We supply handling components to machine builders, who fit them into their own assembly and test machines. For cells without compressed air they want a compact electric two-jaw parallel gripper. It must keep its grip when the power is cut, and a technician must be able to open it by hand without taking it apart.

It comes with fingers for upright round parts of 18 to 23 mm diameter. The parts enter from above and stop at a repeatable depth of at least 10 mm. Many builders will fit longer fingers of their own.

The usual machine face has two M4 threads 34 mm apart across the jaw travel, and two 4 m6 pins 44 mm apart along it. Other builders hold the gripper with two M4 screws 25 mm apart in 7 mm centring sleeves, from below or from either broad side. Power and data come from one IO-Link class B port. Some builders add 4 mm round magnetic-field switches.

| Item | Target or limit |
|---|---|
| Volume | 1,500 a year |
| Cost to make | €380 at most |
| Grip force, both jaws summed | 200 N |
| Jaw stroke and speed | 10 mm a jaw, 53 mm/s |
| Payload, held by friction | 1 kg, accelerated at 10 m/s² |
| Duty | 15 grips a minute |
| Supply | 24 V, 24 W |
| Load on one jaw | 200 N lifting; or 100 N along or across the travel, 70 mm above the jaw guide |
| Size, jaws open, without lead | 80 mm along the travel, 46 mm across, 125 mm high |
| Thickness above the lowest 15 mm | 32 mm |
| Mass with fingers, ready to bolt on | 600 g |
| Surroundings | 5 to 60 °C, IP40 |

---

Heights are over the gripper's base, which lies 10 mm above the machine face.

**1. What the loads come down to**
- Each jaw presses with 100 N. Two racks on one pinion of 3 mm radius need 2 × 100 × 3 = 0.6 Nm, or 0.67 Nm with a guide efficiency of 0.9.
- A long finger puts 100 N × 70 mm = 7 Nm into one jaw's guide. That load, more than the grip, sizes the guide and the bolts.

**2. Holding the part without current**
- A planetary reducer is efficient but runs backwards, so it would need a brake and a separate hand release. A worm is reducer and brake in one, and a key in its end opens the jaws.
- I take one start, module 0.5, on 8.5 mm pitch diameter. The lead angle is 3.4°, which locks down to a friction of about 0.055. Two starts would need about 0.11, which grease can undercut.
- The price is efficiency: about 0.27 in the worm as it stalls, and 0.2 for the whole drive.

**3. Fitting the worm into a thin body**
- A worm wheel on the pinion's own axis is the obvious layout. With the worm 7 mm off centre, the wheel's radius would be 2.75 mm and its teeth would carry 0.67 Nm / 2.75 mm = 244 N.
- A wheel of 6.5 mm radius on that axis puts the worm 10.75 mm off centre. Its 10 mm bearings then reach 15.75 mm, which leaves 0.25 mm of wall even at the 32 mm limit.
- So the 26-tooth wheel gets a shaft of its own, and a 13:25 spur stage drives the pinion. The wheel's teeth carry 55 N, and the body is 26 mm thick.
- The wheel is phosphor bronze. The worm and both upright shafts are case-hardened 16MnCr5.

**4. Motor and spur train**
- The motor is 22 mm across and 32 mm long. Upright it would add 10 mm of height, and its worm would need another right-angle turn to reach the pinion. It lies along the jaw travel.
- A 14-41-22 spur train climbs from motor to worm. The ratio is 22/14 × 26 × 25/13 = 78.6.
- Full grip needs 200 × 3 / (78.6 × 0.2) = 38 mNm. The motor's short-time peak is 39 mNm at 2.6 A, and its rated 15 mNm gives only 79 N. So it peaks briefly and the worm holds.
- At 53 mm/s it turns at 53/3 × 78.6 = 1,390 rad/s, or 13,300 rpm. At 15 mNm/A that leaves about 3 V of the 24 V to drive current.

**5. Keeping the grip when things settle**
- A rigid worm would lose force as soon as the part or fingers settled. This one slides in its bearings between two stacks of disc springs, ten against closing thrust and four against opening.
- At full grip it moves about 0.55 mm, worth 0.55 × 3/6.5 × 13/25 = 0.13 mm at each jaw.
- The springs also take up the rotor's run-in. The controller still slows to 15 mm/s before contact at the highest force.

**6. Two jaws in one channel**
- The jaws lie side by side in a 15 mm channel. Each is 43.3 mm long and stays within the head's length at both ends of travel.
- A 2.5 mm rib on each wall runs in the jaw's groove. Under 7 Nm along the travel the edge pressure is 6 × 7,000 / 43.3² / 2.5 = 9 MPa, and more where a head screw's counterbore notches the rib. Lifting with 200 N gives 200 / (43.3 × 2.5) = 2 MPa on average, and about 6 MPa at the post's end, since the post stands 16.4 mm off the jaw's middle.
- Each post is wider than its slide, so it joins it over only 5 × 10.5 mm. Sideways load gives 100 × 64 / 43.8 = 146 MPa there, low for stainless 420 at 50 HRC.
- Only 1.0 mm of steel remains between the rack's roots and the guide groove.
- A screw in each jaw meets the ends of a slot in the head. With the whole drive on one shank: 204 N × 1.3 mm / 1.5 mm³ = 177 MPa, so it is heat-treated 42CrMo4.

**7. Round parts at a fixed depth**
- Serrated V flanks lie about 41° from the travel. They centre diameters from about 15.5 to 25.8 mm.
- Each of four contacts presses with 100 / (2 × 0.65) = 77 N. At a friction of 0.1 they hold 31 N; 1 kg needs 20 N.
- Two bars under one finger stop the part 12.2 mm below the finger tops. They pass under the other finger with 1.2 mm to spare.

**8. Bolts and foot**
- The long-finger load acts 143 mm up. Sideways it loads each of the body's two M4 screws with 100 × 143 / (2 × 12.8) = 560 N, and the M3 head screws with up to about 400 N. Held by a broad side instead, the body pries on its two screws only 7.3 mm from its lower edge, with 100 × 143 / (2 × 7.3) = 980 N each. All are within normal preload, about 2.8 kN for a class 70 stainless M4 and 1.6 kN for an M3.
- A 10 mm aluminium plate converts the body's 25 mm screw spacing to the machine's screws and pins. Without it, the base and both broad faces offer the same threads and sleeve seats.

**9. Sensing and wiring**
- A magnet under each jaw serves the builder's switches, in grooves 60 mm up. A field sensor under one magnet reports position.
- The control board stands behind the grey cover. Its logic and motor halves share no copper, as class B requires.
- The five-core lead and the motor's eight wires end in latched plugs on the board's outer face. The cores run in a loop of 35 mm or more, so the cover can be held aside. No wire moves with the jaws.
- Outside, the lead ends in a male five-pin, A-coded M12 plug. A small crimp plug for the machine's loom would be lighter and cheaper, but a standard port would then need an adapter.

**Making 1,500 a year at the cost aim**
- *Jaws:* metal injection moulded. Milling racks, grooves and pockets into 3,000 stainless jaws would work against €380. The rack room opens downward and its ends lean 4° where the mould halves meet. The jaws are then drilled, hardened and ground in pairs to their head.
- *Covers:* moulded PC-ABS, with drafted walls.
- *Housing:* milled 6061. A casting would still need nearly every bore and seat machined.
- *Head:* cut from an extrusion that already carries the switch grooves, milled and hard anodised for the slides.
- *Gears and shafts:* turned and hobbed, with the worm's thread cut on the lathe; the idler is acetal. Stop screws, magnet carriers and sleeves are turned.
- *Fingers, bars and plate:* milled from bar.
- *Bought:* motor, bearings, springs, bush, magnets, plugs and standard screws.

**Assembly and service**
1. Press the lower pinion bearing and dowels into the housing, then drop in the wheel set.
2. Wind the worm in through the wheel. Add springs, bearings and snap rings from both ends, with a shim chosen to preload the stacks.
3. Press the wheel shaft's upper bearing into the head, slide the jaws in and fit their stop screws. With both jaws open, push the pinion up between them, which times them. Add bush, magnets and stage gear.
4. Lower the head, wind the jaws shut with the key, and drive the two head screws that this uncovers.
5. Fit motor, spur train and gear cover, then boards, plugs and control cover.
6. Add plate, fingers and bars.

For hand release, take out the M3 plug and turn the worm with a 2 mm hex key. Grease ports lie on both broad faces.

**Check against the brief**
- *Grip, 200 N:* to be tested. I calculate 204 N, a margin of 2% that rests on worm friction. A hot motor also gives less torque per ampere, which is still to be worked out for 60 °C; a shortfall needs a stronger motor.
- *Stroke, 10 mm:* met by the jaws, whose stop slots allow 12.53 − 2.48 = 10.05 mm. The supplied fingers, empty, meet after 7.9 mm.
- *Speed, 53 mm/s:* to be tested. Slowing before contact lengthens the full stroke time.
- *Part diameter and depth:* met, 15.5 to 25.8 mm and 12.2 mm.
- *Payload:* met by calculation at a friction of 0.1.
- *Duty:* to be tested. With 0.2 s at peak each way every 4 s, 39 × √(0.4/4) = 12 mNm, before running torque. The motor's rated 15 mNm must first be lowered for 60 °C surroundings; if too little is left, the time at peak must shrink.
- *Supply:* to be tested. About 22 W for the motor at peak with a hot winding, and 1.2 W for the logic, leave under 1 W. That is at standstill with the winding near 75 °C; a hotter one draws more. Peak torque at 15 mm/s would add 393 rad/s × 39 mNm = 15 W, so the controller must cap the supply current as well as the winding's.
- *Holding without power, and hand release:* provided; holding under vibration to be tested.
- *Jaw loads:* the stresses above are low; the guide under the sideways load and the 1.0 mm web behind the rack are to be tested.
- *Size:* met, 72.4 × 41 × 110 mm, and 28 mm thick above the foot.
- *Mass:* met, about 520 g estimated, with the lead and its 12 g plug.
- *Machine face and body mounting:* met. The plate has M4 clearance holes 34 mm apart and 4 H7 holes 44 mm apart; the body has M4 threads 25 mm apart in 7 H7 seats on all three faces.
- *Switches:* the grooves take them; whether they trip reliably, with the magnet's axis 7.7 mm from the groove's, is to be tested.
- *Port:* met. The five cores suit class B, and their M12 plug fits a standard port or extension lead.
- *5 to 60 °C:* to be tested.
- *IP40:* to be tested. A shut jaw leaves 0.8 mm of its magnet slot open, under the 1 mm limit. The guide has no seal against dust or water.
- *Volume:* not shown yet. The processes are chosen for 1,500 a year, but suppliers' capacity and assembly time are still to be worked out.
- *Cost:* not costed. Moulded jaws and covers and the extruded head serve it. Before release it needs quotes, with the tools spread over the volume.

The bronze wheel's small teeth are the likely limit on life, so they go on endurance test first.

design.py (build123d, millimetres) builds the pieces and their assembly, and ends with product, the parts list, where each made piece names the folder of its shop programs. Its other words: bodies: what moves as one, the first standing still; joins: how the copies of a body hold; joints: a tree, each at 0 in the pose drawn; flexible: thin and springy; stops: copies that meet at the end of a range; couples: gears, screws, belts and cables; cables: drawn only; order: each copy with the way it comes from, and how far; show: about six seconds of the product at work; stands: false if it is held, hung or bolted down; mounted: what a wall, door or bench holds; yearly: how many are made in a year; spec: the ratings, loads, sizes and flows of such a product; drives: what moves each axis; tools: tool points with their payload. Part 1 of 2:

FILE: design.py
"""Electric two-jaw parallel gripper, 24 V, 10 mm a jaw, 200 N, on an adapter plate, with V fingers and stop bars.

Motor > spur train > self-locking worm on disc springs > spur stage > pinion > two rack jaws.
Heights named _Z are over the gripper's base.
"""
from math import acos, atan2, cos, degrees, dist, pi, radians, sin, sqrt, tan

from build123d import *


# Body
BODY_L, BODY_W, BODY_H, BODY_R = 53.8, 26, 78, 2
HOUSING_L, HOUSING_H, SEAM = 43, 55, 0.2
END_X, SIDE_Y = HOUSING_L / 2, BODY_W / 2
LEAD_IN, REAM_STOCK, REAM_RUN = 0.3, 0.2, 0.6
PITCH = {2: 0.4, 3: 0.5, 4: 0.7}
SHUT_OFF = 4  # degrees of lean on the edges of a moulded window, where the two halves of its mould meet

# Mounting faces: M4 threads in 7 H7 seats for centring sleeves
MOUNT_XS, MOUNT_Z, BASE_THREAD, SIDE_THREAD = (-12.5, 12.5), 7.5, 7.5, 8
SEAT_D, SEAT_DEPTH = 7, 1.5
SLEEVE_D, SLEEVE_BORE, SLEEVE_L = 6.98, 5.3, 2.9

# Guide head
HEAD_H, HEAD_CHAMFER = BODY_H - HOUSING_H, 0.8
FLOOR_Z, CHANNEL_W, RIB_GAP, RIB_Z0, RIB_Z1 = 66.5, 15, 10, 69.5, 75
GROOVE_D, GROOVE_MOUTH, GROOVE_Y, GROOVE_Z = 4.2, 3, 10.7, 60  # C-slots for 4 mm field sensors
PORT_Z, PORT_D, PORT_THREAD = 73, 2.5, 4  # grease ports, M3
EAR_W, EAR_X, EAR_T = 11.4, 25.3, 4.4  # the housing's top reaches out under each cover
HEAD_SCREWS = [(21.8, 3.2), (-21.8, -3.2)]  # M3, down through the channel's floor where the shut jaws leave it bare
HEAD_SCREW_Z, HEAD_BORE_D = 62.8, 6.5  # DIN 974-1
DOWELS, DOWEL_D, DOWEL_L, DOWEL_DEPTH, DOWEL_VENT = [(-14, 1.5), (22.5, -1.5)], 3, 8, 3.6, 1.5
DOWEL_SEAT_D, DOWEL_SLIDE_D = 2.98, 3.02  # the first grips an m6 pin by 0.012 to 0.028, the second slides over it

# Jaws
STROKE, GAP_OPEN = 10, 32.8
POST_X0, POST_X1, POST_W, POST_Z, POST_RELIEF = GAP_OPEN / 2, BODY_L / 2, 10, 99.5, 1
POST_POCKET_W, POST_POCKET_H, POST_POCKET_DEPTH, POST_POCKET_Z = 6, 16, 2, 89.3
FINGER_SCREW_ZS, POST_PIN_Z, POST_PIN_D = (95, 84), 89.5, 3
GUIDE_PLAY, RIB_PLAY = 0.005, 0.01  # each pair of jaws is ground to its anodised head, to 0.02 of play in all each way
JAW_CLEAR, JAW_EDGE = 0.15, 0.3
STOP_X, STOP_Y, STOP_SUNK, STOP_AF = -11.8, 2.5, 1.3, 1.5
STOP_D, STOP_L, STOP_HEAD, STOP_THREAD, STOP_SLOT_W, STOP_SLOT_DEPTH = 2.5, 12.5, 3.2, 5.5, 2.7, 2.5
CARRIER_X, CARRIER_Y, CARRIER_D, CARRIER_L, CARRIER_STUD = 16, 3, 3, 11.3, 3.5
CARRIER_SLOT_W = 3.4  # a shut jaw leaves 0.8 of it open, which keeps IP40
CARRIER_NECK, DRIVER_SLOT_W, DRIVER_SLOT_DEPTH = (1.5, 1), 1, 0.6
MAGNET_D, MAGNET_L, MAGNET_BORE = 2, 8, 2.05

# Gearing
PRESSURE_ANGLE, BACKLASH, RACK_BACKLASH = 20, 0.04, 0.08  # each cut wheel's share of the play, and a moulded rack's
TIP_CUT = 0.1  # off the tips of the two case-hardened pinions, which leaves them 0.29 wide or more
RACK_M, PINION_TEETH, PINION_SHIFT = 0.5, 12, 0.4
PINION_R = RACK_M * PINION_TEETH / 2
RACK_Y = PINION_R + PINION_SHIFT * RACK_M
RACK_X0, RACK_X1, RACK_Z1, RACK_GAPS = -4.4, 13.9, 74.8, range(-2, 9)
STAGE_M, STAGE_PINION_TEETH, STAGE_GEAR_TEETH, STAGE_SHIFT, STAGE_Z, STAGE_W = 0.5, 13, 25, 0.25, 50.4, 4.4
STAGE_CENTRES = STAGE_M * (STAGE_PINION_TEETH + STAGE_GEAR_TEETH) / 2
WORM_Y, WORM_Z, WORM_M, WORM_R, WHEEL_TEETH = 7, 45.5, 0.5, 4.25, 26  # one start, at a lead angle of 3.4 degrees
WORM_LEAD, WORM_TIP_R, WORM_ROOT_R, WORM_GAP_ROOT = pi * WORM_M, WORM_R + WORM_M, WORM_R - 1.25 * WORM_M, 0.37
WHEEL_R = WORM_M * WHEEL_TEETH / 2
WHEEL_Y = WORM_Y - WORM_R - WHEEL_R
WHEEL_X = sqrt(STAGE_CENTRES**2 - WHEEL_Y**2)
WHEEL_AT = (WHEEL_X, WHEEL_Y)
SPUR_M, MOTOR_TEETH, IDLER_TEETH, SPUR_TEETH, MOTOR_SHIFT = 0.4, 14, 41, 22, 0.25
GEAR_X, GEAR_W, SPUR_X, SPUR_W = 20.5, 4, 21.4, 3  # the worm's spur slides in the idler as the worm floats
RATIO = SPUR_TEETH / MOTOR_TEETH * WHEEL_TEETH * STAGE_GEAR_TEETH / STAGE_PINION_TEETH

# Motor: 22 x 32, pilot 7, three M2 on a 17 circle
MOTOR_Z, MOTOR_X, MOTOR_D, MOTOR_L, MOTOR_BORE = 23.5, 16, 22, 32, 22.5
PILOT_D, PILOT_L, MOTOR_PCD, MOTOR_THREAD = 7, 1, 17, 5
MOTOR_SHAFT_D, MOTOR_FLAT = 3, 1.2
MOTOR_SCREWS = [(MOTOR_PCD / 2 * cos(radians(a)), MOTOR_PCD / 2 * sin(radians(a))) for a in (30, 150, 270)]

# The idler lies where its two centre distances meet
MOTOR_AT, WORM_AT = (0, MOTOR_Z), (WORM_Y, WORM_Z)
FIRST_CENTRES = SPUR_M * ((MOTOR_TEETH + IDLER_TEETH) / 2 + MOTOR_SHIFT)
SECOND_CENTRES = SPUR_M * (IDLER_TEETH + SPUR_TEETH) / 2
SPAN = dist(MOTOR_AT, WORM_AT)
IDLER_WAY = atan2(WORM_Z - MOTOR_Z, WORM_Y) + acos((FIRST_CENTRES**2 + SPAN**2 - SECOND_CENTRES**2) / (2 * FIRST_CENTRES * SPAN))
IDLER_AT = (FIRST_CENTRES * cos(IDLER_WAY), MOTOR_Z + FIRST_CENTRES * sin(IDLER_WAY))
IDLER_BORE, IDLER_HUB_D, IDLER_HUB, IDLER_PIN_DEPTH = 3.05, 6, 0.4, 3.3
GEAR_FLOOR_X, GEAR_POCKET_Z0, GEAR_POCKET_R = 20, 11.5, 5.1

# Bearings (bore, outside, width, inner ring), and the fits on their diameters
MR104, B693, B684, PLAIN_BEARING = (4, 10, 3, 6.1), (3, 8, 4, 4.6), (4, 9, 4, 5.6), (5, 8, 10)
BEARING_FIT, SLIDE_FIT, RUNNING_FIT, BUSH_FIT, BOND = 0.006, 0.008, 0.02, 0.03, 0.02  # k5 or N7, g5, f7, s7, and a bonded wheel
BUSH_PLAY = 0.04  # d7: the bush is pressed in over its shaft and not sized, so its bore closes by half of this

# The worm floats between two stacks of disc springs, which take up the rotor's run-in and keep the grip when the jaws settle
DISC_D, DISC_BORE, DISC_T, DISC_H = 8, 4.2, 0.3, 0.54  # DIN 2093 B 8: 0.55 free, 55 N at 0.48, flat at 142 N
GRIP_DISCS, BACK_DISCS = 10, 4  # the first stack bears the thrust of closing
SHIM_D, SHIM_BORE, SHIM_T = 8, 4.05, 1  # DIN 988, chosen at assembly so that the two stacks are squeezed by 0.1 to 0.2 in all
WORM_X0, WORM_X1, WORM_END, WORM_BODY_D, WORM_SHOULDER_X = 4.5, 13, 0.5, 6, -5.6
FAR_BEARING_X, NEAR_BEARING_X = WORM_SHOULDER_X - SHIM_T - GRIP_DISCS * DISC_H - MR104[2], WORM_X1 + BACK_DISCS * DISC_H
SNAP_D, SNAP_W, SNAP_T, SNAP_GAP, SNAP_GROOVE_W = 10.4, 1, 0.8, 2.5, 0.9  # snap ring SB 10, and its groove
SNAP_XS = FAR_BEARING_X, NEAR_BEARING_X + MR104[2]
SNAP_PLAY = SNAP_GROOVE_W - SNAP_T  # lies toward the bearings: the springs press each ring on its groove's outer flank
SNAP_GROOVE_XS = SNAP_XS[0] + SNAP_PLAY, SNAP_XS[1] - SNAP_PLAY
WORM_TAIL_X, RELEASE_AF, RELEASE_DEPTH, RELEASE_PILOT_DEPTH = -16, 2, 2.5, 3.2
SPUR_BORE, SPUR_FLAT, CENTRE_HOLE_D = 3.5, 1.4, 1.4

# The two upright shafts
LOWER_BEARING_Z, UPPER_BEARING_Z, BEARING_RELIEF, RELIEF_D, END_PLAY = 36.7, 55.2, 0.4, 6.5, 0.1
WHEEL_W, WHEEL_RIM_R, WHEEL_BORE, WHEEL_FLAT, WHEEL_HUB_D, WHEEL_HUB_L = 4, 7.2, 4.5, 1.7, 6.5, 2
WHEEL_COLLAR_D, WHEEL_SHOULDER_D = 5.3, 4.2
WHEEL_ROOM_D, STAGE_ROOM_D, WHEEL_ROOM_Z = 15, 14, 41
PINION_Z0, PINION_Z1, PINION_HOLE, STAGE_FLAT = HOUSING_H + PLAIN_BEARING[2] + END_PLAY, 74.3, 7.5, 2
PINION_SHOULDER_D, PINION_SHOULDER_Z = 4.3, LOWER_BEARING_Z + B684[2] + 0.3  # keeps the lower bearing in its seat, and passes the worm wheel

# Covers; across them, u runs to the right as seen from outside
COVER_T, COVER_WALL, COVER_INNER_R, DRAFT, SPUR_ROOM_D = (BODY_L - HOUSING_L) / 2, 1.4, 0.4, 0.75, 10
COVER_SCREW_Y, COVER_SCREW_Z0, COVER_SCREW_Z1, COVER_BOSS_D = 8.5, 2.5, 52.5, 4.2
EAR_GAP = EAR_W + 1.2  # at the joint face
COVER_LIFT = 0.15  # the housing alone bears on the mounting face
GATE_POCKET_W, GATE_POCKET_H, GATE_POCKET_Y, COVER_SILL_Y = 5, 1, 0.6, 1.5  # keeps the gate's vestige off the mounting face
GEAR_COVER_SCREWS = [(u, z) for z in (COVER_SCREW_Z0, COVER_SCREW_Z1) for u in (-COVER_SCREW_Y, COVER_SCREW_Y)]
CONTROL_COVER_SCREWS = [*GEAR_COVER_SCREWS[:2], (0, COVER_SCREW_Z1)]
COVER_THREAD, EAR_THREAD, M2_CLEAR = 5.4, 7.2, 2.2
OPEN_COVER_HOLE, OPEN_COVER_DEPTH = GEAR_COVER_SCREWS[2], 9  # drilled on into the wheel's room
FLAT_HEAD_D, FLAT_HEAD_H, RIM_PLAY = {2: 3.8, 3: 5.5}, {2: 1.2, 3: 1.65}, 0.1  # ISO 14581
PEG_D, PEG_L, PEG_AT = 2, 1.5, (0, COVER_SCREW_Z0)
CABLE_Z, CABLE_D, BOSS_D, BOSS_AF, BOSS_H, BOSS_CROWN = 14.5, 4.5, 16, 13, 7.5, 0.8
BUSH_D, BUSH_FREE_D, BUSH_L, FERRULE_D, FERRULE_L = 10, 11, 4.5, 5.7, 2  # the bush is squeezed 14%
BUSH_SEAT = COVER_T + BOSS_H - COVER_WALL
RELEASE_AT, RELEASE_BOSS_D, RELEASE_BOSS_L = (-WORM_Y, WORM_Z), 5.8, 8.5
LAMPS, PIPE_D, PIPE_HOLE, PIPE_L, LAMP_BOSS_L = [(4.5, 38.5), (4.5, 35.3)], 2, 2.1, 4.5, 2.8
END_PLUG_AT, END_PLUG_L, END_PLUG_CUP, END_PLUG_SEAT = (0, 46, 82), 44, 8, 5  # the lead ends in a male M12 plug, A-coded, for a standard port
LABEL_L, LABEL_H, LABEL_T, LABEL_R, LABEL_AT = 22.2, 12.7, 0.1, 1.2, (-13.5, 70)

# Boards and their room
BOARD_X, BOARD_W, BOARD_T, BOARD_Z0, BOARD_Z1, BOARD_R = -19.5, 22, 1.6, 8, 48, 2
BOARD_NOTCH = (-3.6, 42.1)  # lets the release key by
WIRE_NOTCH = (4.5, 10)  # lets the motor's wires out to the front
BOARD_SCREWS, BOARD_THREAD = [(-8.3, 11), (8.3, 11), (-8.3, 37.3)], 4.2
CONTROL_POCKET_W, CONTROL_POCKET_Z0, CONTROL_POCKET_R, CONTROL_FLOOR_X = 23, 7, 2.5, -17
LEDGE_U, LEDGE_Z0, LEDGE_Z1 = 5.5, 14, 34.3
SENSOR_SLOT_AT, SENSOR_SLOT_L, SENSOR_SLOT_W, SENSOR_SLOT_X = (6, 47.4), 10, 6, -8
SENSOR_BOARD_L, SENSOR_BOARD_W, SENSOR_BOARD_T, SENSOR_BOARD_Z, SENSOR_BOARD_EDGE = 9.5, 7, 0.8, 48, 1.5
HEADER_AT, HEADER_PITCH, HEADER_PINS, HEADER_HOLE, HEADER_REACH = (6, 45.7), 1.27, 4, 0.65, 2.5
SOCKET_PITCH, SOCKET_H, SOCKET_FRONT, SOCKET_BACK, PLUG_OUT = 1.5, 2, 3.3, 2.8, 1.5  # Pico-Lock 1.5, 3 A
LEAD_SOCKET, MOTOR_SOCKET = (-1.4, 30.5), (0, 22)  # both on the outer face; the first opens upward, the second downward
LEAD_POLES, MOTOR_POLES, PLUG_GRIP, PLUG_DEPTH = 5, 8, 0.09, 4

# Adapter plate
PLATE_L, PLATE_W, PLATE_T, PLATE_R, PLATE_EDGE = 54, 41, 10, 4.5, 0.4
PLATE_HOLE_YS, M4_CLEAR, M4_BORE_D, M4_BORE_DEPTH = (-17, 17), 4.5, 8, 4.4
PLATE_DOWEL_XS, PLATE_DOWEL_D, PLATE_DOWEL_DEPTH = (-22, 22), 4, 6  # H7, for the machine's ISO 2338 4 m6 pins

# Fingers: x from the face that bears on the jaw post, z from the top
FINGER_W, FINGER_H, FINGER_BACK, FINGER_REACH, FINGER_R, FINGER_Z = 28, 21, 4.8, 19, 4.5, 100
FINGER_PLATE, FINGER_LEG, FINGER_INNER_R, FINGER_TIP, FINGER_EDGE, FINGER_SLOT = 11, 3, 1, 0.5, 0.3, 10.3
SERRATIONS, SERRATION_X, SERRATION_Y = 14, 0.42, 0.36
BAR_SCREW_X, BAR_SCREW_Y, M3_CLEAR, M3_BORE_D, M3_BORE_DEPTH = -9, 10, 3.4, 6, 3.5
WASHER_T = 0.5

# Stop bars: from their screw's axis and the face that bears on the finger
BAR_L, BAR_W, BAR_H, BAR_HEEL, BAR_OFFSET, BAR_PAD_L, BAR_STEP = 24.5, 7, 7, 4.8, 1, 7, 1.2
BAR_EDGE, BAR_RUN_OUT = 0.5, 2.1

TOP, BOTTOM = (Align.CENTER, Align.CENTER, Align.MAX), (Align.CENTER, Align.CENTER, Align.MIN)


# ---- features that several pieces share

def gear_side(x):
    """A plane across the body that looks out at the gear cover."""
    return Plane((x, 0, 0), (0, 1, 0), (1, 0, 0))


def control_side(x):
    """A plane across the body that looks out at the control cover."""
    return Plane((x, 0, 0), (0, -1, 0), (-1, 0, 0))


def broad_face(side):
    """The front (-1) or back (1) of the body."""
    return Plane((0, side * SIDE_Y, 0), (-side, 0, 0), (0, side, 0))


def underside(z):
    return Plane((0, 0, z), (1, 0, 0), (0, 0, -1))


def hole(d, depth, lead=0.0):
    """A hole down from each current location, with a lead-in chamfer."""
    Cylinder(d / 2, depth, align=TOP, mode=Mode.SUBTRACT)
    if lead:
        Cone(d / 2, d / 2 + lead, lead, align=TOP, mode=Mode.SUBTRACT)


def core_depth(m, depth):
    """How deep a blind thread is drilled."""
    return depth + 2 * PITCH[m]


def tapped(m, depth):
    hole(m, depth)
    hole(m - PITCH[m], core_depth(m, depth))


def reamed(d, depth, run=REAM_RUN):
    hole(d, depth, LEAD_IN)
    hole(round(d - REAM_STOCK, 1), depth + run)


def countersink_d(m):
    """Across the mouth of a 90 degree cone that takes a countersunk head flush."""
    return m + 2 * FLAT_HEAD_H[m]


def countersunk(m, clear, depth):
    hole(clear, depth, (countersink_d(m) - clear) / 2)


def polar(radius, turn):
    return radius * cos(turn), radius * sin(turn)


def half_tooth(module, teeth, shift, radius):
    """Half the angle that an involute tooth takes up at that radius."""
    r, angle = module * teeth / 2, radians(PRESSURE_ANGLE)
    roll = acos(min(r * cos(angle) / radius, 1))
    return (pi / 2 + 2 * shift * tan(angle)) / teeth - BACKLASH / 2 / r + tan(angle) - angle - tan(roll) + roll


def flank(module, teeth, shift, foot, tip):
    """Radius and half angle at five places up a tooth's involute, which begins on the base circle at the lowest."""
    start = max(module * teeth / 2 * cos(radians(PRESSURE_ANGLE)), foot)
    return [(q, half_tooth(module, teeth, shift, q)) for q in (start + (tip - start) * f for f in (0, 0.1, 0.35, 0.65, 1))]


def tip_d(module, teeth, shift=0.0):
    return module * (teeth + 2 + 2 * shift)


def gear_outline(module, teeth, shift=0.0):
    """An involute wheel across its axis, with a tooth on +x."""
    root, step = module * (teeth / 2 - 1.25 + shift), 2 * pi / teeth
    foot = root + 0.3 * module  # the gaps are rounded below it
    places = flank(module, teeth, shift, foot, tip_d(module, teeth, shift) / 2)
    (start, low), (tip, high) = places[0], places[-1]
    with BuildLine(mode=Mode.PRIVATE) as tooth:
        for side in (-1, 1):
            Spline([polar(q, side * half) for q, half in places])
            if foot < start:
                Line(polar(foot, side * low), polar(start, side * low))
        ThreePointArc(polar(tip, -high), polar(tip, 0), polar(tip, high))
        ThreePointArc(polar(foot, low), polar(root, step / 2), polar(foot, step - low))
    return Face(Wire([edge.rotate(Axis.Z, degrees(k * step)) for k in range(teeth) for edge in tooth.edges()]))


def gear_gaps(module, teeth, shift):
    """All that lies round a wheel's teeth."""
    outline = gear_outline(module, teeth, shift)
    with BuildSketch(mode=Mode.PRIVATE) as gaps:
        Circle(tip_d(module, teeth, shift))
        add(outline, mode=Mode.SUBTRACT)
    return gaps.sketch


def d_section(d, flat):
    """A round with a flat toward +x."""
    with BuildSketch(mode=Mode.PRIVATE) as section:
        Circle(d / 2)
        with Locations((flat, 0)):
            Rectangle(d, d, align=(Align.MIN, Align.CENTER), mode=Mode.SUBTRACT)
    return section.sketch


def rounded_outline(corners):
    """A polygon through (x, y, corner radius)."""
    with BuildSketch(mode=Mode.PRIVATE) as outline:
        Polygon(*[c[:2] for c in corners], align=None)
        for x, y, r in corners:
            if r:
                fillet(outline.vertices().sort_by_distance((x, y, 0))[0], r)
    return outline.sketch


def turned(profile):
    """The half section through (radius, z) of a piece about z."""
    with BuildSketch(Plane.XZ, mode=Mode.PRIVATE) as section:
        Polygon(*profile, align=None)
    return section.sketch


def hexagon(af):
    with BuildSketch(mode=Mode.PRIVATE) as section:
        RegularPolygon(af / 2, 6, major_radius=False)
    return section.sketch


def tube_profile(d, bore, length, edge):
    r, b = d / 2, bore / 2
    return [(b, 0), (r - edge, 0), (r, edge), (r, length - edge), (r - edge, length), (b, length)]


# ---- housing and head

def box_corners(width, z0, z1, r):
    return [(-width / 2, z0, r), (width / 2, z0, r), (width / 2, z1, r), (-width / 2, z1, r)]


GEAR_POCKET = box_corners(2 * (WORM_Y + GEAR_POCKET_R), GEAR_POCKET_Z0, WORM_Z + GEAR_POCKET_R, GEAR_POCKET_R)
POCKET_Z1 = HOUSING_H - EAR_T
CONTROL_POCKET = box_corners(CONTROL_POCKET_W, CONTROL_POCKET_Z0, POCKET_Z1, CONTROL_POCKET_R)
# The room under the board leaves three ledges for its screws
UNDER_BOARD = [(u, z, CONTROL_POCKET_R) for u, z in [
    (-LEDGE_U, CONTROL_POCKET_Z0), (LEDGE_U, CONTROL_POCKET_Z0), (LEDGE_U, LEDGE_Z0), (CONTROL_POCKET_W / 2, LEDGE_Z0),
    (CONTROL_POCKET_W / 2, POCKET_Z1), (-LEDGE_U, POCKET_Z1), (-LEDGE_U, LEDGE_Z1), (-CONTROL_POCKET_W / 2, LEDGE_Z1),
    (-CONTROL_POCKET_W / 2, LEDGE_Z0), (-LEDGE_U, LEDGE_Z0)]]
LOWER_SEATS = [((0, 0), B684[1] - BEARING_FIT), (WHEEL_AT, B693[1])]
MOTOR_HOLES = [(u, MOTOR_Z + z) for u, z in MOTOR_SCREWS]


def make_housing():
    with BuildPart() as housing:
        Box(HOUSING_L, BODY_W, HOUSING_H, align=BOTTOM)
        faces = housing.faces().filter_by(Axis.Y)
        chamfer([edge for face in faces for edge in face.edges()], SEAM)
        with Locations((0, 0, HOUSING_H)):
            Box(2 * EAR_X, EAR_W, EAR_T, align=TOP)

        # Mounting faces
        for plane, z, depth in ((underside(0), 0, BASE_THREAD), (broad_face(-1), MOUNT_Z, SIDE_THREAD), (broad_face(1), MOUNT_Z, SIDE_THREAD)):
            with Locations(plane), Locations([(x, z) for x in MOUNT_XS]):
                hole(SEAT_D, SEAT_DEPTH, LEAD_IN)
                tapped(4, depth)

        # Gear side: room for the spur train, worm bore with its two ring grooves, idler pin, motor flange
        extrude(gear_side(GEAR_FLOOR_X) * rounded_outline(GEAR_POCKET), END_X - GEAR_FLOOR_X, mode=Mode.SUBTRACT)
        with Locations(gear_side(GEAR_FLOOR_X)):
            with Locations(WORM_AT):
                hole(MR104[1], HOUSING_L)
            with Locations(IDLER_AT):
                reamed(DOWEL_SEAT_D, IDLER_PIN_DEPTH, DOWEL_VENT)
            with Locations(MOTOR_AT):
                hole(PILOT_D, GEAR_FLOOR_X - MOTOR_X)
            with Locations(MOTOR_HOLES):
                countersunk(2, M2_CLEAR, GEAR_FLOOR_X - MOTOR_X)
        with Locations(gear_side(SNAP_GROOVE_XS[0]), gear_side(SNAP_GROOVE_XS[1] + SNAP_GROOVE_W)), Locations(WORM_AT):
            hole(SNAP_D, SNAP_GROOVE_W)
        with Locations(gear_side(END_X)):
            with Locations(GEAR_COVER_SCREWS):
                tapped(2, COVER_THREAD)
            with Locations(OPEN_COVER_HOLE):
                hole(2 - PITCH[2], OPEN_COVER_DEPTH)

        # Control side: room for the boards, motor bore
        extrude(control_side(BOARD_X) * rounded_outline(CONTROL_POCKET), END_X + BOARD_X, mode=Mode.SUBTRACT)
        extrude(control_side(CONTROL_FLOOR_X) * rounded_outline(UNDER_BOARD), CONTROL_FLOOR_X - BOARD_X, mode=Mode.SUBTRACT)
        with BuildSketch(control_side(SENSOR_SLOT_X)):
            with Locations(SENSOR_SLOT_AT):
                SlotOverall(SENSOR_SLOT_L, SENSOR_SLOT_W)
        extrude(amount=SENSOR_SLOT_X - CONTROL_FLOOR_X, mode=Mode.SUBTRACT)
        with Locations(control_side(BOARD_X)):
            with Locations(MOTOR_AT):
                hole(MOTOR_BORE, MOTOR_X - BOARD_X)
            with Locations(BOARD_SCREWS):
                tapped(2, BOARD_THREAD)
        with Locations(control_side(-END_X)), Locations(CONTROL_COVER_SCREWS[:2]):
            tapped(2, COVER_THREAD)
        with Locations(control_side(-EAR_X)), Locations(CONTROL_COVER_SCREWS[2]):
            tapped(2, EAR_THREAD)
        with Locations(gear_side(END_X), control_side(-END_X)), Locations(PEG_AT):
            hole(PEG_D, PEG_L + 0.5, LEAD_IN)

        # Top: rooms for the stage gear and the worm wheel, the lower bearing seats, dowels, head screws
        with Locations((0, 0, HOUSING_H)):
            hole(STAGE_ROOM_D, HOUSING_H - WHEEL_ROOM_Z, LEAD_IN)
            with Locations(WHEEL_AT):
                hole(WHEEL_ROOM_D, HOUSING_H - WHEEL_ROOM_Z, LEAD_IN)
            with Locations(DOWELS):
                reamed(DOWEL_SEAT_D, DOWEL_DEPTH, DOWEL_VENT)
            with Locations(HEAD_SCREWS):
                hole(3, EAR_T)
        for at, seat in LOWER_SEATS:
            with Locations((*at, WHEEL_ROOM_Z)):
                hole(seat, WHEEL_ROOM_Z - LOWER_BEARING_Z, LEAD_IN)
                hole(RELIEF_D, WHEEL_ROOM_Z - LOWER_BEARING_Z + BEARING_RELIEF)
    return housing.part


STOP_SLOT_L = STROKE + STOP_D + 0.03  # the stop screw's shank meets its ends
UPPER_SEAT_DEPTH = UPPER_BEARING_Z + B693[2] - HOUSING_H


def make_guide_head():
    floor = FLOOR_Z - HOUSING_H
    with BuildPart() as head:
        with BuildSketch():
            RectangleRounded(BODY_L, BODY_W, BODY_R)
        extrude(amount=HEAD_H)
        chamfer(head.edges().group_by(Axis.Z)[-1], HEAD_CHAMFER)
        chamfer(head.edges().group_by(Axis.Z)[0], SEAM)

        # Guide channel with its two ribs, and the sensor grooves
        with BuildSketch(Plane.YZ):
            with Locations((0, floor)):
                Rectangle(CHANNEL_W, BODY_H - FLOOR_Z, align=(Align.CENTER, Align.MIN))
            with Locations([(side * (CHANNEL_W + RIB_GAP) / 4, (RIB_Z0 + RIB_Z1) / 2 - HOUSING_H) for side in (-1, 1)]):
                Rectangle((CHANNEL_W - RIB_GAP) / 2, RIB_Z1 - RIB_Z0, mode=Mode.SUBTRACT)
            for side in (-1, 1):
                with Locations((side * GROOVE_Y, GROOVE_Z - HOUSING_H)):
                    Circle(GROOVE_D / 2)
                with Locations((side * SIDE_Y, GROOVE_Z - HOUSING_H)):
                    Rectangle(2 * (SIDE_Y - GROOVE_Y), GROOVE_MOUTH)
        extrude(amount=BODY_L, both=True, mode=Mode.SUBTRACT)
        with Locations(broad_face(-1), broad_face(1)), Locations((0, PORT_Z - HOUSING_H)):
            hole(3, PORT_THREAD)
            hole(PORT_D, SIDE_Y)

        # Slots for the stop screws and the magnet carriers
        with BuildSketch(Plane.XY.offset(floor)):
            with PolarLocations(0, 2), Locations((STOP_X - STROKE / 2, STOP_Y)):
                SlotOverall(STOP_SLOT_L, STOP_SLOT_W)
        extrude(amount=-STOP_SLOT_DEPTH, mode=Mode.SUBTRACT)
        with BuildSketch():
            with PolarLocations(0, 2), Locations((CARRIER_X - STROKE / 2, CARRIER_Y)):
                SlotOverall(STROKE + CARRIER_SLOT_W, CARRIER_SLOT_W)
        extrude(amount=floor, mode=Mode.SUBTRACT)

        # Seats of the pinion's bush and the wheel shaft's bearing, dowels and screws
        with Locations(underside(0)):
            hole(PLAIN_BEARING[1], PLAIN_BEARING[2], LEAD_IN)
            hole(PINION_HOLE, floor)
            with Locations((WHEEL_X, -WHEEL_Y)):
                hole(B693[1] - BEARING_FIT, UPPER_SEAT_DEPTH, LEAD_IN)
                hole(RELIEF_D, UPPER_SEAT_DEPTH + BEARING_RELIEF)
            with Locations([(x, -y) for x, y in DOWELS]):
                reamed(DOWEL_SLIDE_D, DOWEL_L - DOWEL_DEPTH + REAM_RUN)
        with Locations((0, 0, HEAD_H)), Locations(HEAD_SCREWS):
            hole(HEAD_BORE_D, BODY_H - HEAD_SCREW_Z)
            hole(M3_CLEAR, HEAD_H)
    return head.part


# ---- jaws

def jaw_z(z):
    """A jaw's origin lies on the channel floor, under the pinion when the jaw is open."""
    return z - FLOOR_Z


def rack_outline():
    """The room for the pinion in a jaw's inner face, with the tooth gaps."""
    slope, tips, roots = tan(radians(PRESSURE_ANGLE)), RACK_Y - RACK_M, RACK_Y + 1.25 * RACK_M
    half = pi * RACK_M / 4 + RACK_BACKLASH / 2
    flare = (tips + 1) * tan(radians(SHUT_OFF))
    points = [(RACK_X0 - flare, -1), (RACK_X1 + flare, -1), (RACK_X1, tips)]
    for k in reversed(RACK_GAPS):
        x = k * pi * RACK_M
        wide, narrow = half + (RACK_Y - tips) * slope, half - (roots - RACK_Y) * slope
        points += [(x + wide, tips), (x + narrow, roots), (x - narrow, roots), (x - wide, tips)]
    return [*points, (RACK_X0, tips)]


JAW_Y0, JAW_Y1, JAW_WEB_Y = GUIDE_PLAY, CHANNEL_W / 2 - GUIDE_PLAY, RIB_GAP / 2 - JAW_CLEAR
JAW_GROOVE_Z0, JAW_GROOVE_Z1 = jaw_z(RIB_Z0) - RIB_PLAY, jaw_z(RIB_Z1) + RIB_PLAY
JAW_THREAD = CARRIER_STUD + 1


def rack_room():
    """Open downward, so that the pinion slides in"""
    with BuildPart(mode=Mode.PRIVATE) as room:
        with BuildSketch():
            Polygon(*rack_outline(), align=None)
        extrude(amount=jaw_z(RACK_Z1))
    return room.part


def jaw_body(stock=0.0):
    """Without its holes; stock is left for grinding on the guide faces and the finger's face."""
    top, post_x, inner, end = jaw_z(BODY_H), (POST_X0 + POST_X1) / 2, JAW_Y0 - stock, POST_X1 + stock
    with BuildPart(mode=Mode.PRIVATE) as body:
        # The slide fills half of the channel, and the post reaches over the other jaw
        with Locations((-POST_X0, inner, JAW_CLEAR)):
            Box(POST_X0 + end, JAW_Y1 + stock - inner, top - JAW_CLEAR, align=Align.MIN)
        chamfer(body.edges().filter_by(Axis.X).group_by(Axis.Y)[-1], JAW_EDGE + stock)
        with BuildSketch(gear_side(POST_X0)):
            Polygon((inner, top), (POST_W / 2 + POST_RELIEF / 2, top), (POST_W / 2, top + POST_RELIEF / 2), (POST_W / 2, jaw_z(POST_Z)),
                    (-POST_W / 2, jaw_z(POST_Z)), (-POST_W / 2, top + POST_RELIEF), (inner, top + POST_RELIEF), align=None)
        extrude(amount=end - POST_X0)
        with Locations((-BODY_L / 2, JAW_WEB_Y, JAW_GROOVE_Z0 + stock)):
            Box(BODY_L + stock, CHANNEL_W, JAW_GROOVE_Z1 - JAW_GROOVE_Z0 - 2 * stock, align=Align.MIN, mode=Mode.SUBTRACT)
        for side in (-1, 1):
            with BuildSketch(Plane((post_x, side * POST_W / 2, jaw_z(POST_POCKET_Z)), (1, 0, 0), (0, -side, 0))):
                RectangleRounded(POST_POCKET_W, POST_POCKET_H, 0.5)
            extrude(amount=POST_POCKET_DEPTH, taper=2, mode=Mode.SUBTRACT)
        add(rack_room(), mode=Mode.SUBTRACT)
    return body.part


def make_jaw():
    with BuildPart() as jaw:
        add(jaw_body())
        # Finger fixing: two M4 in 7 H7 seats, and a 3 H7 pin hole
        with Locations(gear_side(POST_X1)):
            with Locations([(0, jaw_z(z)) for z in FINGER_SCREW_ZS]):
                hole(SEAT_D, SEAT_DEPTH)
                hole(4, POST_X1 - POST_X0)
            with Locations((0, jaw_z(POST_PIN_Z))):
                hole(POST_PIN_D, POST_X1 - POST_X0)
        with Locations((STOP_X, STOP_Y, jaw_z(BODY_H))):
            hole(3, STOP_THREAD, LEAD_IN)
            hole(STOP_D, jaw_z(BODY_H))
        with Locations(underside(JAW_CLEAR)), Locations((CARRIER_X, -CARRIER_Y)):
            tapped(2, JAW_THREAD)
    return jaw.part


def stop_screw_profile():
    """From the top: an M3 head, and a plain shank that the jaw's reamed hole backs"""
    head, shank = 3 / 2, (STOP_D - RUNNING_FIT) / 2
    return [(0, -STOP_L), (shank - SEAM, -STOP_L), (shank, SEAM - STOP_L), (shank, -STOP_HEAD), (head, head - shank - STOP_HEAD),
            (head, -SEAM), (head - SEAM, 0), (0, 0)]


def make_stop_screw():
    with BuildPart() as screw:
        revolve(turned(stop_screw_profile()), Axis.Z)
        hole(STOP_AF, STOP_AF + 0.5)
        extrude(hexagon(STOP_AF), -STOP_AF, mode=Mode.SUBTRACT)
    return screw.part


def carrier_profile():
    """From the shoulder that bears on the jaw: M2 stud above, magnet below."""
    r, (neck_d, neck_l), stud = CARRIER_D / 2, CARRIER_NECK, 2 / 2
    return [(0, -CARRIER_L), (r, -CARRIER_L), (r, 0), (neck_d / 2, 0), (neck_d / 2, neck_l), (stud, neck_l),
            (stud, CARRIER_STUD - LEAD_IN), (stud - LEAD_IN, CARRIER_STUD), (0, CARRIER_STUD)]


def make_magnet_carrier():
    with BuildPart() as carrier:
        revolve(turned(carrier_profile()), Axis.Z)
        with Locations(underside(-CARRIER_L)):
            hole(MAGNET_BORE, MAGNET_L + DRIVER_SLOT_DEPTH)
            Box(CARRIER_D + 1, DRIVER_SLOT_W, DRIVER_SLOT_DEPTH, align=TOP, mode=Mode.SUBTRACT)  # for a 3 mm screwdriver
    return carrier.part


# ---- gearing; the upright shafts are drawn at their heights over the base, the worm along the housing's x

def drive_flat(flat, z0, z1):
    """Takes the flat for a bonded wheel off a shaft, toward +x."""
    with Locations((flat - BOND / 2, 0, z0)):
        Box(2 * flat, 4 * flat, z1 - z0, align=(Align.MIN, Align.CENTER, Align.MIN), mode=Mode.SUBTRACT)


def pinion_profile(stock=0.0):
    """Stock is left on the journals for grinding."""
    low, high = (B684[0] - SLIDE_FIT) / 2 + stock, (PLAIN_BEARING[0] - BUSH_PLAY) / 2 + stock
    end, shoulder, tip = LOWER_BEARING_Z + SEAM, PINION_SHOULDER_D / 2, tip_d(RACK_M, PINION_TEETH, PINION_SHIFT) / 2 - TIP_CUT
    return [(0, end), (low - LEAD_IN, end), (low, end + LEAD_IN), (low, PINION_SHOULDER_Z), (shoulder, PINION_SHOULDER_Z), (shoulder, STAGE_Z),
            (high - SEAM, STAGE_Z), (high, STAGE_Z + SEAM), (high, PINION_Z0),
            (tip - LEAD_IN, PINION_Z0), (tip, PINION_Z0 + LEAD_IN), (tip, PINION_Z1 - 0.6), (tip - 0.6, PINION_Z1), (0, PINION_Z1)]


def make_pinion_shaft():
    with BuildPart() as shaft:
        revolve(turned(pinion_profile()), Axis.Z)
        gaps = Plane.XY.offset(PINION_Z0) * gear_gaps(RACK_M, PINION_TEETH, PINION_SHIFT)
        extrude(gaps, PINION_Z1 - PINION_Z0, dir=(0, 0, 1), mode=Mode.SUBTRACT)
        drive_flat(STAGE_FLAT, PINION_SHOULDER_Z, STAGE_Z + STAGE_W)
    return shaft.part


def make_stage_gear():
    """Its chamfered teeth find the stage pinion as the head comes down."""
    tip = tip_d(STAGE_M, STAGE_GEAR_TEETH, -STAGE_SHIFT)
    with BuildPart() as gear:
        revolve(turned(tube_profile(tip, 0, STAGE_W, LEAD_IN)), Axis.Z)
        extrude(gear_gaps(STAGE_M, STAGE_GEAR_TEETH, -STAGE_SHIFT), STAGE_W, dir=(0, 0, 1), mode=Mode.SUBTRACT)
        extrude(d_section(PLAIN_BEARING[0], STAGE_FLAT), STAGE_W, mode=Mode.SUBTRACT)
    return gear.part


WHEEL_SEAT_Z0, WHEEL_SEAT_Z1 = LOWER_BEARING_Z + B693[2], WORM_Z + WHEEL_W / 2


def wheel_shaft_profile(stock=0.0):
    """Stock is left on the journals and the wheel's seat for grinding."""
    low, high, seat = (B693[0] + BEARING_FIT) / 2 + stock, (B693[0] - SLIDE_FIT) / 2 + stock, (WHEEL_BORE - BOND) / 2 + stock
    tip, collar, shoulder = tip_d(STAGE_M, STAGE_PINION_TEETH, STAGE_SHIFT) / 2 - TIP_CUT, WHEEL_COLLAR_D / 2, WHEEL_SHOULDER_D / 2
    end, teeth, stop, top = LOWER_BEARING_Z + SEAM, STAGE_Z + STAGE_W, UPPER_BEARING_Z - END_PLAY, UPPER_BEARING_Z + B693[2] - SEAM
    return [(0, end), (low - LEAD_IN, end), (low, end + LEAD_IN), (low, WHEEL_SEAT_Z0), (seat - SEAM, WHEEL_SEAT_Z0), (seat, WHEEL_SEAT_Z0 + SEAM),
            (seat, WHEEL_SEAT_Z1), (collar, WHEEL_SEAT_Z1), (collar, STAGE_Z), (tip, STAGE_Z), (tip, teeth - LEAD_IN), (tip - LEAD_IN, teeth),
            (shoulder, teeth), (shoulder, stop), (high, stop), (high, top - LEAD_IN), (high - LEAD_IN, top), (0, top)]


def make_wheel_shaft():
    with BuildPart() as shaft:
        revolve(turned(wheel_shaft_profile()), Axis.Z)
        gaps = Plane.XY.offset(STAGE_Z) * gear_gaps(STAGE_M, STAGE_PINION_TEETH, STAGE_SHIFT)
        extrude(gaps, STAGE_W, dir=(0, 0, 1), mode=Mode.SUBTRACT)
        drive_flat(WHEEL_FLAT, WHEEL_SEAT_Z0, WHEEL_SEAT_Z1)
    return shaft.part


THROAT_R = WORM_R - WORM_M
THROAT_Z = sqrt(THROAT_R**2 - (WORM_R + WHEEL_R - WHEEL_RIM_R) ** 2)  # where the throat runs out into the rim


def wheel_gap(z):
    """The section of a tooth gap at that height: it follows the worm round, and leans with its thread."""
    root = WORM_R + WHEEL_R - sqrt((WORM_R + 1.25 * WORM_M) ** 2 - z**2)
    shift, middle = (WORM_R - sqrt(WORM_R**2 - z**2)) / WORM_M, pi / WHEEL_TEETH + z * WORM_M / 2 / WORM_R / WHEEL_R
    places = flank(WORM_M, WHEEL_TEETH, shift, root + 0.02, WHEEL_RIM_R + 0.05)
    sides = [[polar(q, middle + side * (pi / WHEEL_TEETH - half)) for q, half in places] for side in (-1, 1)]
    with BuildLine(mode=Mode.PRIVATE) as gap:
        Spline(sides[0])
        ThreePointArc(sides[0][-1], polar(places[-1][0], middle), sides[1][-1])
        Spline(sides[1][::-1])
        ThreePointArc(sides[1][0], polar(root, middle), sides[0][0])
    return Pos(0, 0, z) * Face(Wire(gap.edges()))


def make_worm_wheel():
    """From the middle of its teeth, which are throated to the worm and right-handed like it."""
    half = WHEEL_W / 2
    with BuildPart(mode=Mode.PRIVATE) as gap:
        loft([wheel_gap(f * (half + 0.05)) for f in (-1, -0.5, 0, 0.5, 1)])
    with BuildPart() as wheel:
        with BuildSketch(Plane.XZ):
            Rectangle(WHEEL_RIM_R, WHEEL_W, align=(Align.MIN, Align.CENTER))
            with Locations((0, -half)):
                Rectangle(WHEEL_HUB_D / 2, WHEEL_HUB_L, align=(Align.MIN, Align.MAX))
            with Locations((WORM_R + WHEEL_R, 0)):
                Circle(THROAT_R, mode=Mode.SUBTRACT)
        revolve(axis=Axis.Z)
        with PolarLocations(0, WHEEL_TEETH):
            add(gap.part, mode=Mode.SUBTRACT)
        extrude(d_section(WHEEL_BORE, WHEEL_FLAT), half + WHEEL_HUB_L, both=True, mode=Mode.SUBTRACT)
    return wheel.part


def worm_profile(stock=0.0):
    """From the tail; stock is left on the journals for grinding."""
    journal, seat, body, end = (MR104[0] - SLIDE_FIT) / 2 + stock, (SPUR_BORE - BOND) / 2 + stock, WORM_BODY_D / 2, SPUR_X + SPUR_W
    return [(0, WORM_TAIL_X), (journal - LEAD_IN, WORM_TAIL_X), (journal, WORM_TAIL_X + LEAD_IN), (journal, WORM_SHOULDER_X), (body, WORM_SHOULDER_X), (body, WORM_X0),
            (WORM_TIP_R - WORM_END, WORM_X0), (WORM_TIP_R, WORM_X0 + WORM_END), (WORM_TIP_R, WORM_X1 - WORM_END), (WORM_TIP_R - WORM_END, WORM_X1), (journal, WORM_X1),
            (journal, SPUR_X), (seat, SPUR_X), (seat, end - LEAD_IN), (seat - LEAD_IN, end), (0, end)]


def make_worm_shaft():
    root, out = WORM_ROOT_R, WORM_TIP_R + 0.1
    narrow = WORM_GAP_ROOT / 2
    wide = narrow + (out - root) * tan(radians(PRESSURE_ANGLE))
    turn = Edge.make_helix(WORM_LEAD, WORM_LEAD, root)
    groove = Solid.sweep(turned([(root, -narrow), (out, -wide), (out, wide), (root, narrow)]).face(), turn, is_frenet=True)
    with BuildPart() as worm:
        revolve(turned(worm_profile()), Axis.Z)
        for k in range(-4, 4):
            with Locations((0, 0, WHEEL_X + (k + 0.5) * WORM_LEAD)):
                add(groove, mode=Mode.SUBTRACT)
        drive_flat(SPUR_FLAT, SPUR_X, SPUR_X + SPUR_W)
        # Emergency release: a socket for a 2 mm hex key
        with Locations(underside(WORM_TAIL_X)):
            hole(RELEASE_AF, RELEASE_PILOT_DEPTH)
        extrude(Plane.XY.offset(WORM_TAIL_X) * hexagon(RELEASE_AF), RELEASE_DEPTH, mode=Mode.SUBTRACT)
    return worm.part


def make_motor_pinion():
    with BuildPart() as pinion:
        extrude(gear_outline(SPUR_M, MOTOR_TEETH, MOTOR_SHIFT), GEAR_W, dir=(0, 0, 1))
        extrude(d_section(MOTOR_SHAFT_D + BOND, MOTOR_FLAT + BOND / 2), GEAR_W, mode=Mode.SUBTRACT)
    return pinion.part


def make_worm_spur():
    with BuildPart() as spur:
        extrude(gear_outline(SPUR_M, SPUR_TEETH), SPUR_W, dir=(0, 0, 1))
        extrude(d_section(SPUR_BORE, SPUR_FLAT), SPUR_W, mode=Mode.SUBTRACT)
    return spur.part


def make_idler():
    with BuildPart() as idler:
        extrude(gear_outline(SPUR_M, IDLER_TEETH), GEAR_W, dir=(0, 0, 1))
        with Locations((0, 0, -IDLER_HUB)):
            Cylinder(IDLER_HUB_D / 2, GEAR_W + 2 * IDLER_HUB, align=BOTTOM)
        Hole(IDLER_BORE / 2)
    return idler.part


# ---- covers: z outward from the joint face, y up

def cover_outside():
    with BuildPart(mode=Mode.PRIVATE) as outside:
        with BuildSketch(), Locations((0, COVER_LIFT)):
            Rectangle(BODY_W, HOUSING_H - COVER_LIFT, align=(Align.CENTER, Align.MIN))
        extrude(amount=COVER_T, taper=DRAFT)
        fillet(outside.edges().group_by(Axis.Z)[-1].filter_by(Axis.Y), BODY_R)
    return outside.part


def cover_hollow(plan, draft):
    """From the joint face to the inside of the outer wall, with its inside corners rounded."""
    with BuildPart(mode=Mode.PRIVATE) as hollow:
        extrude(plan, COVER_T - COVER_WALL, taper=draft)
        fillet([edge for level in hollow.edges().group_by(Axis.Z)[1:] for edge in level], COVER_INNER_R)
    return hollow.part

def cover_room(bosses, relief=None):
    """The hollow of a cover, round its screw bosses, with a window for the housing's ear, a pocket for the gate and a relief for a wheel"""
    with BuildSketch(mode=Mode.PRIVATE) as plan:
        with Locations((0, COVER_SILL_Y)):
            Rectangle(BODY_W - 2 * COVER_WALL, HOUSING_H - COVER_WALL - COVER_SILL_Y, align=(Align.CENTER, Align.MIN))
        for (u, z), width in [*[(at, COVER_BOSS_D) for at in bosses], (PEG_AT, PEG_D)]:
            with Locations((u, 0 if z < HOUSING_H / 2 else HOUSING_H)):
                SlotCenterToCenter(2 * COVER_SCREW_Z0, width, rotation=90, mode=Mode.SUBTRACT)
    with BuildSketch(mode=Mode.PRIVATE) as window, Locations((0, HOUSING_H - 1)):
        Rectangle(EAR_GAP, 2 * COVER_SCREW_Z0)
    with BuildPart(mode=Mode.PRIVATE) as room:
        add(cover_hollow(plan.sketch, DRAFT))
        add(cover_hollow(window.sketch, SHUT_OFF))
        with BuildSketch(), Locations((0, GATE_POCKET_Y)):
            Rectangle(GATE_POCKET_W, 1.2, align=(Align.CENTER, Align.MAX))
        extrude(amount=GATE_POCKET_H, taper=SHUT_OFF)
        if relief:
            with BuildSketch(mode=Mode.PRIVATE) as wheel, Locations(relief):
                Circle(SPUR_ROOM_D / 2 + 0.05)
            add(cover_hollow(wheel.sketch, DRAFT))
    return room.part


def moulded_countersunk(m, clear, depth):
    """On a stepped pin: a short bore for the head's rim, its cone, and the hole, tapered where a screw passes through it."""
    rim, mouth, top = (FLAT_HEAD_D[m] + RIM_PLAY) / 2, countersink_d(m) / 2, clear / 2 + (0.012 * depth if clear > m else 0)
    with BuildPart(mode=Mode.PRIVATE) as pin:
        revolve(turned([(0, 0), (rim, 0), (rim, rim - mouth), (top, top - mouth), (clear / 2, -depth), (0, -depth)]), Axis.Z)
    add(pin.part, mode=Mode.SUBTRACT)


def cover_peg():
    with Locations(PEG_AT):
        Cone(PEG_D / 2 - 0.08, PEG_D / 2 - 0.04, PEG_L, align=TOP)


def inner_boss(d, length):
    """A drafted boss that hangs from a cover's outer face, at each current location."""
    with Locations((0, 0, COVER_T - COVER_WALL)):
        Cone(d / 2 - (length - COVER_WALL) * tan(radians(1.5)), d / 2, length - COVER_WALL, align=TOP)


def make_gear_cover():
    with BuildPart() as cover:
        add(cover_outside())
        add(cover_room(GEAR_COVER_SCREWS, WORM_AT), mode=Mode.SUBTRACT)
        with Locations(IDLER_AT):  # keeps the idler on its pin
            inner_boss(IDLER_HUB_D, BODY_L / 2 - GEAR_X - GEAR_W - IDLER_HUB - 0.15)
        cover_peg()
        with Locations((0, 0, COVER_T)), Locations(GEAR_COVER_SCREWS):
            moulded_countersunk(2, M2_CLEAR, COVER_T)
    return cover.part


def cable_boss():
    with BuildPart(mode=Mode.PRIVATE) as boss:
        with BuildSketch():
            Circle(BOSS_D / 2)
            Rectangle(BOSS_D + 1, BOSS_AF, mode=Mode.INTERSECT)
        extrude(amount=BOSS_H, taper=2 * DRAFT)
        crown = [(0, 0), (BOSS_D, 0), (BOSS_D, BOSS_H - 3 * BOSS_CROWN), (BOSS_D / 4, BOSS_H), (0, BOSS_H)]
        revolve(turned(crown), Axis.Z, mode=Mode.INTERSECT)
    return boss.part


def bush_room():
    """The seat of the cable bush"""
    with BuildPart(mode=Mode.PRIVATE) as room:
        with Locations((0, CABLE_Z, BUSH_SEAT)):
            Cone(BUSH_D / 2 + 0.1, BUSH_D / 2, BUSH_SEAT - COVER_T + COVER_WALL, align=TOP)
    return room.part


def make_control_cover():
    with BuildPart() as cover:
        add(cover_outside())
        with Locations((0, CABLE_Z, COVER_T)):
            add(cable_boss())
        add(cover_room(CONTROL_COVER_SCREWS[:2]), mode=Mode.SUBTRACT)
        with Locations(RELEASE_AT):
            inner_boss(RELEASE_BOSS_D, RELEASE_BOSS_L)
        with Locations((*CONTROL_COVER_SCREWS[2], EAR_X - END_X)):  # bears on the ear
            Cylinder(COVER_BOSS_D / 2, BODY_L / 2 - EAR_X - 0.5, align=BOTTOM)
        with BuildSketch(Plane.XY.offset(COVER_T - COVER_WALL)):
            with Locations((LAMPS[0][0], (LAMPS[0][1] + LAMPS[1][1]) / 2)):
                SlotCenterToCenter(dist(*LAMPS), PIPE_D + 2.2, rotation=90)
        extrude(amount=COVER_WALL - LAMP_BOSS_L, taper=2)
        cover_peg()
        add(bush_room(), mode=Mode.SUBTRACT)
        with Locations((0, CABLE_Z, COVER_T + BOSS_H)):
            hole(CABLE_D + 0.3, COVER_WALL, LEAD_IN)
        with Locations((0, 0, COVER_T)):
            with Locations(CONTROL_COVER_SCREWS):
                moulded_countersunk(2, M2_CLEAR, COVER_T)
            with Locations(RELEASE_AT):
                moulded_countersunk(3, 3, RELEASE_BOSS_L)
            with Locations(LAMPS):
                hole(PIPE_HOLE, COVER_T)
    return cover.part


# ---- boards

BOARD_OUTLINE = [(-BOARD_W / 2, BOARD_Z0, BOARD_R), (-WIRE_NOTCH[0], BOARD_Z0, 0.5), (-WIRE_NOTCH[0], WIRE_NOTCH[1], 1), (*WIRE_NOTCH, 1),
                 (WIRE_NOTCH[0], BOARD_Z0, 0.5), (BOARD_W / 2, BOARD_Z0, BOARD_R), (BOARD_W / 2, BOARD_Z1, BOARD_R),
                 (BOARD_NOTCH[0], BOARD_Z1, 1), (*BOARD_NOTCH, BOARD_R), (-BOARD_W / 2, BOARD_NOTCH[1], 1)]
SENSOR_OUTLINE = box_corners(SENSOR_BOARD_W, -SENSOR_BOARD_EDGE, SENSOR_BOARD_L - SENSOR_BOARD_EDGE, 0.5)


def make_control_board():
    with BuildPart() as board:
        extrude(rounded_outline(BOARD_OUTLINE), BOARD_T)
        with Locations(BOARD_SCREWS):
            Hole(M2_CLEAR / 2)
        with Locations(HEADER_AT), GridLocations(HEADER_PITCH, 0, HEADER_PINS, 1):
            Hole(HEADER_HOLE / 2)
    return board.part


def make_sensor_board():
    with BuildPart() as board:
        extrude(rounded_outline(SENSOR_OUTLINE), SENSOR_BOARD_T)
        with GridLocations(HEADER_PITCH, 0, HEADER_PINS, 1):
            Hole(HEADER_HOLE / 2)
    return board.part


# ---- adapter plate, fingers and bars

def make_adapter_plate():
    with BuildPart() as plate:
        with BuildSketch():
            RectangleRounded(PLATE_L, PLATE_W, PLATE_R)
        extrude(amount=PLATE_T)
        chamfer(plate.edges().group_by(Axis.Z)[0] + plate.edges().group_by(Axis.Z)[-1], PLATE_EDGE)
        with Locations((0, 0, PLATE_T)):
            with Locations([(0, y) for y in PLATE_HOLE_YS]):
                hole(M4_BORE_D, M4_BORE_DEPTH, PLATE_EDGE)
                with Locations((0, 0, -M4_BORE_DEPTH)):
                    hole(M4_CLEAR, PLATE_T, LEAD_IN)
            with Locations([(x, 0) for x in MOUNT_XS]):
                hole(SEAT_D, SEAT_DEPTH, LEAD_IN)
        with Locations(underside(0)):
            with Locations([(x, 0) for x in MOUNT_XS]):
                hole(M4_BORE_D, M4_BORE_DEPTH, PLATE_EDGE)
                hole(M4_CLEAR, PLATE_T)
            with Locations([(x, 0) for x in PLATE_DOWEL_XS]):
                reamed(PLATE_DOWEL_D, PLATE_DOWEL_DEPTH)
    return plate.part


def make_centring_sleeve():
    with BuildPart() as sleeve:
        revolve(turned(tube_profile(SLEEVE_D, SLEEVE_BORE, SLEEVE_L, SEAM)), Axis.Z)
    return sleeve.part


def serration_steps():
    """The inner corner (x, y) of each step of a V flank, from the tip to the slot."""
    return [(-FINGER_REACH + (k + 1) * SERRATION_X, FINGER_SLOT / 2 + (SERRATIONS - k) * SERRATION_Y) for k in range(SERRATIONS)]


FINGER_OUTLINE = [(-FINGER_REACH, FINGER_TIP - FINGER_W / 2, 0), (FINGER_TIP - FINGER_REACH, -FINGER_W / 2, 0),
                  (FINGER_BACK, -FINGER_W / 2, FINGER_R), (FINGER_BACK, FINGER_W / 2, FINGER_R),
                  (FINGER_TIP - FINGER_REACH, FINGER_W / 2, 0), (-FINGER_REACH, FINGER_W / 2 - FINGER_TIP, 0)]


def make_finger():
    with BuildPart() as finger:
        extrude(rounded_outline(FINGER_OUTLINE), -FINGER_H)
        chamfer(finger.edges().group_by(Axis.Z)[-1], FINGER_EDGE)
        step = [(-FINGER_REACH - 1, -FINGER_H - 1, 0), (-FINGER_LEG, -FINGER_H - 1, 0),
                (-FINGER_LEG, -FINGER_PLATE, FINGER_INNER_R), (-FINGER_REACH - 1, -FINGER_PLATE, 0)]
        extrude(Plane.XZ * rounded_outline(step), FINGER_W, both=True, mode=Mode.SUBTRACT)

        # The slot for the jaw post opens into the serrated V
        flank = [p for x, y in serration_steps() for p in ((x, y), (x, y - SERRATION_Y))]
        flank = [(-FINGER_REACH - 1, flank[0][1]), *flank, (0, FINGER_SLOT / 2)]
        with BuildSketch():
            Polygon(*[(x, -y) for x, y in flank], *reversed(flank), align=None)
        extrude(amount=-FINGER_H, mode=Mode.SUBTRACT)

        with Locations(control_side(0)), Locations([(0, z - FINGER_Z) for z in FINGER_SCREW_ZS]):
            hole(SEAT_D, SEAT_DEPTH)
            hole(M4_CLEAR, FINGER_BACK)
        with Locations([(BAR_SCREW_X, side * BAR_SCREW_Y) for side in (-1, 1)]):
            hole(M3_BORE_D, M3_BORE_DEPTH)
            hole(M3_CLEAR, FINGER_PLATE)
    return finger.part


def make_front_bar():
    with BuildPart() as bar:
        with Locations((BAR_HEEL, BAR_OFFSET, -BAR_STEP)):
            Box(BAR_L, BAR_W, BAR_H - BAR_STEP, align=(Align.MAX, Align.CENTER, Align.MAX))
        chamfer(bar.edges().filter_by(Axis.Z).group_by(Axis.X)[0], BAR_EDGE)
        chamfer(bar.edges().group_by(Axis.Z)[0], BAR_EDGE)
        chamfer(bar.edges().group_by(Axis.Z)[-1].sort_by(Axis.X)[:-1], BAR_EDGE)
        with Locations((BAR_HEEL, BAR_OFFSET, 0)):
            Box(BAR_PAD_L, BAR_W, BAR_STEP, align=(Align.MAX, Align.CENTER, Align.MAX))
            with Locations((0, 0, -BAR_STEP)):  # the chamfers end short of the pad
                Box(BAR_PAD_L + BAR_RUN_OUT, BAR_W, BAR_EDGE, align=(Align.MAX, Align.CENTER, Align.MAX))
        Hole(3 / 2)
    return bar.part


def make_rear_bar():
    with BuildPart() as bar:
        add(mirror(make_front_bar(), Plane.XZ, mode=Mode.PRIVATE))
    return bar.part


# ---- bought parts

def cap_screw(m, length, knurls=0):
    """ISO 4762, with a plain or a straight-knurled head."""
    head, key = {2: (3.8, 1.5), 3: (5.5, 2.5), 4: (7, 3)}[m]
    tip, edge = 0.12 * m, 0.1 * m
    with BuildPart() as screw:
        revolve(turned([(0, -length), (m / 2 - tip, -length), (m / 2, tip - length), (m / 2, 0), (head / 2, 0), (head / 2, m - edge), (head / 2 - edge, m), (0, m)]), Axis.Z)
        extrude(Plane.XY.offset(m) * hexagon(key), -0.55 * m, mode=Mode.SUBTRACT)
        if knurls:
            with BuildSketch(Plane.XY.offset(edge)), PolarLocations(head / 2, knurls):
                Rectangle(0.25, 0.25, rotation=45)
            extrude(amount=m, mode=Mode.SUBTRACT)
    return screw.part


def flat_screw(m, length):
    """Countersunk, with the small head of ISO 14581; its drive is a hexagon"""
    head, high, tip = FLAT_HEAD_D[m] / 2, FLAT_HEAD_H[m], 0.12 * m
    with BuildPart() as screw:
        revolve(turned([(0, -length), (m / 2 - tip, -length), (m / 2, tip - length), (m / 2, -high), (head, head - m / 2 - high), (head, 0), (0, 0)]), Axis.Z)
        extrude(hexagon(0.65 * m), -0.4 * m, mode=Mode.SUBTRACT)
    return screw.part


def plain_ring(d, bore, length, edge=0.0):
    with BuildPart() as ring:
        Cylinder(d / 2, length, align=BOTTOM)
        if edge:
            chamfer(ring.edges().filter_by(GeomType.CIRCLE), edge)
        if bore:
            Hole(bore / 2)
    return ring.part
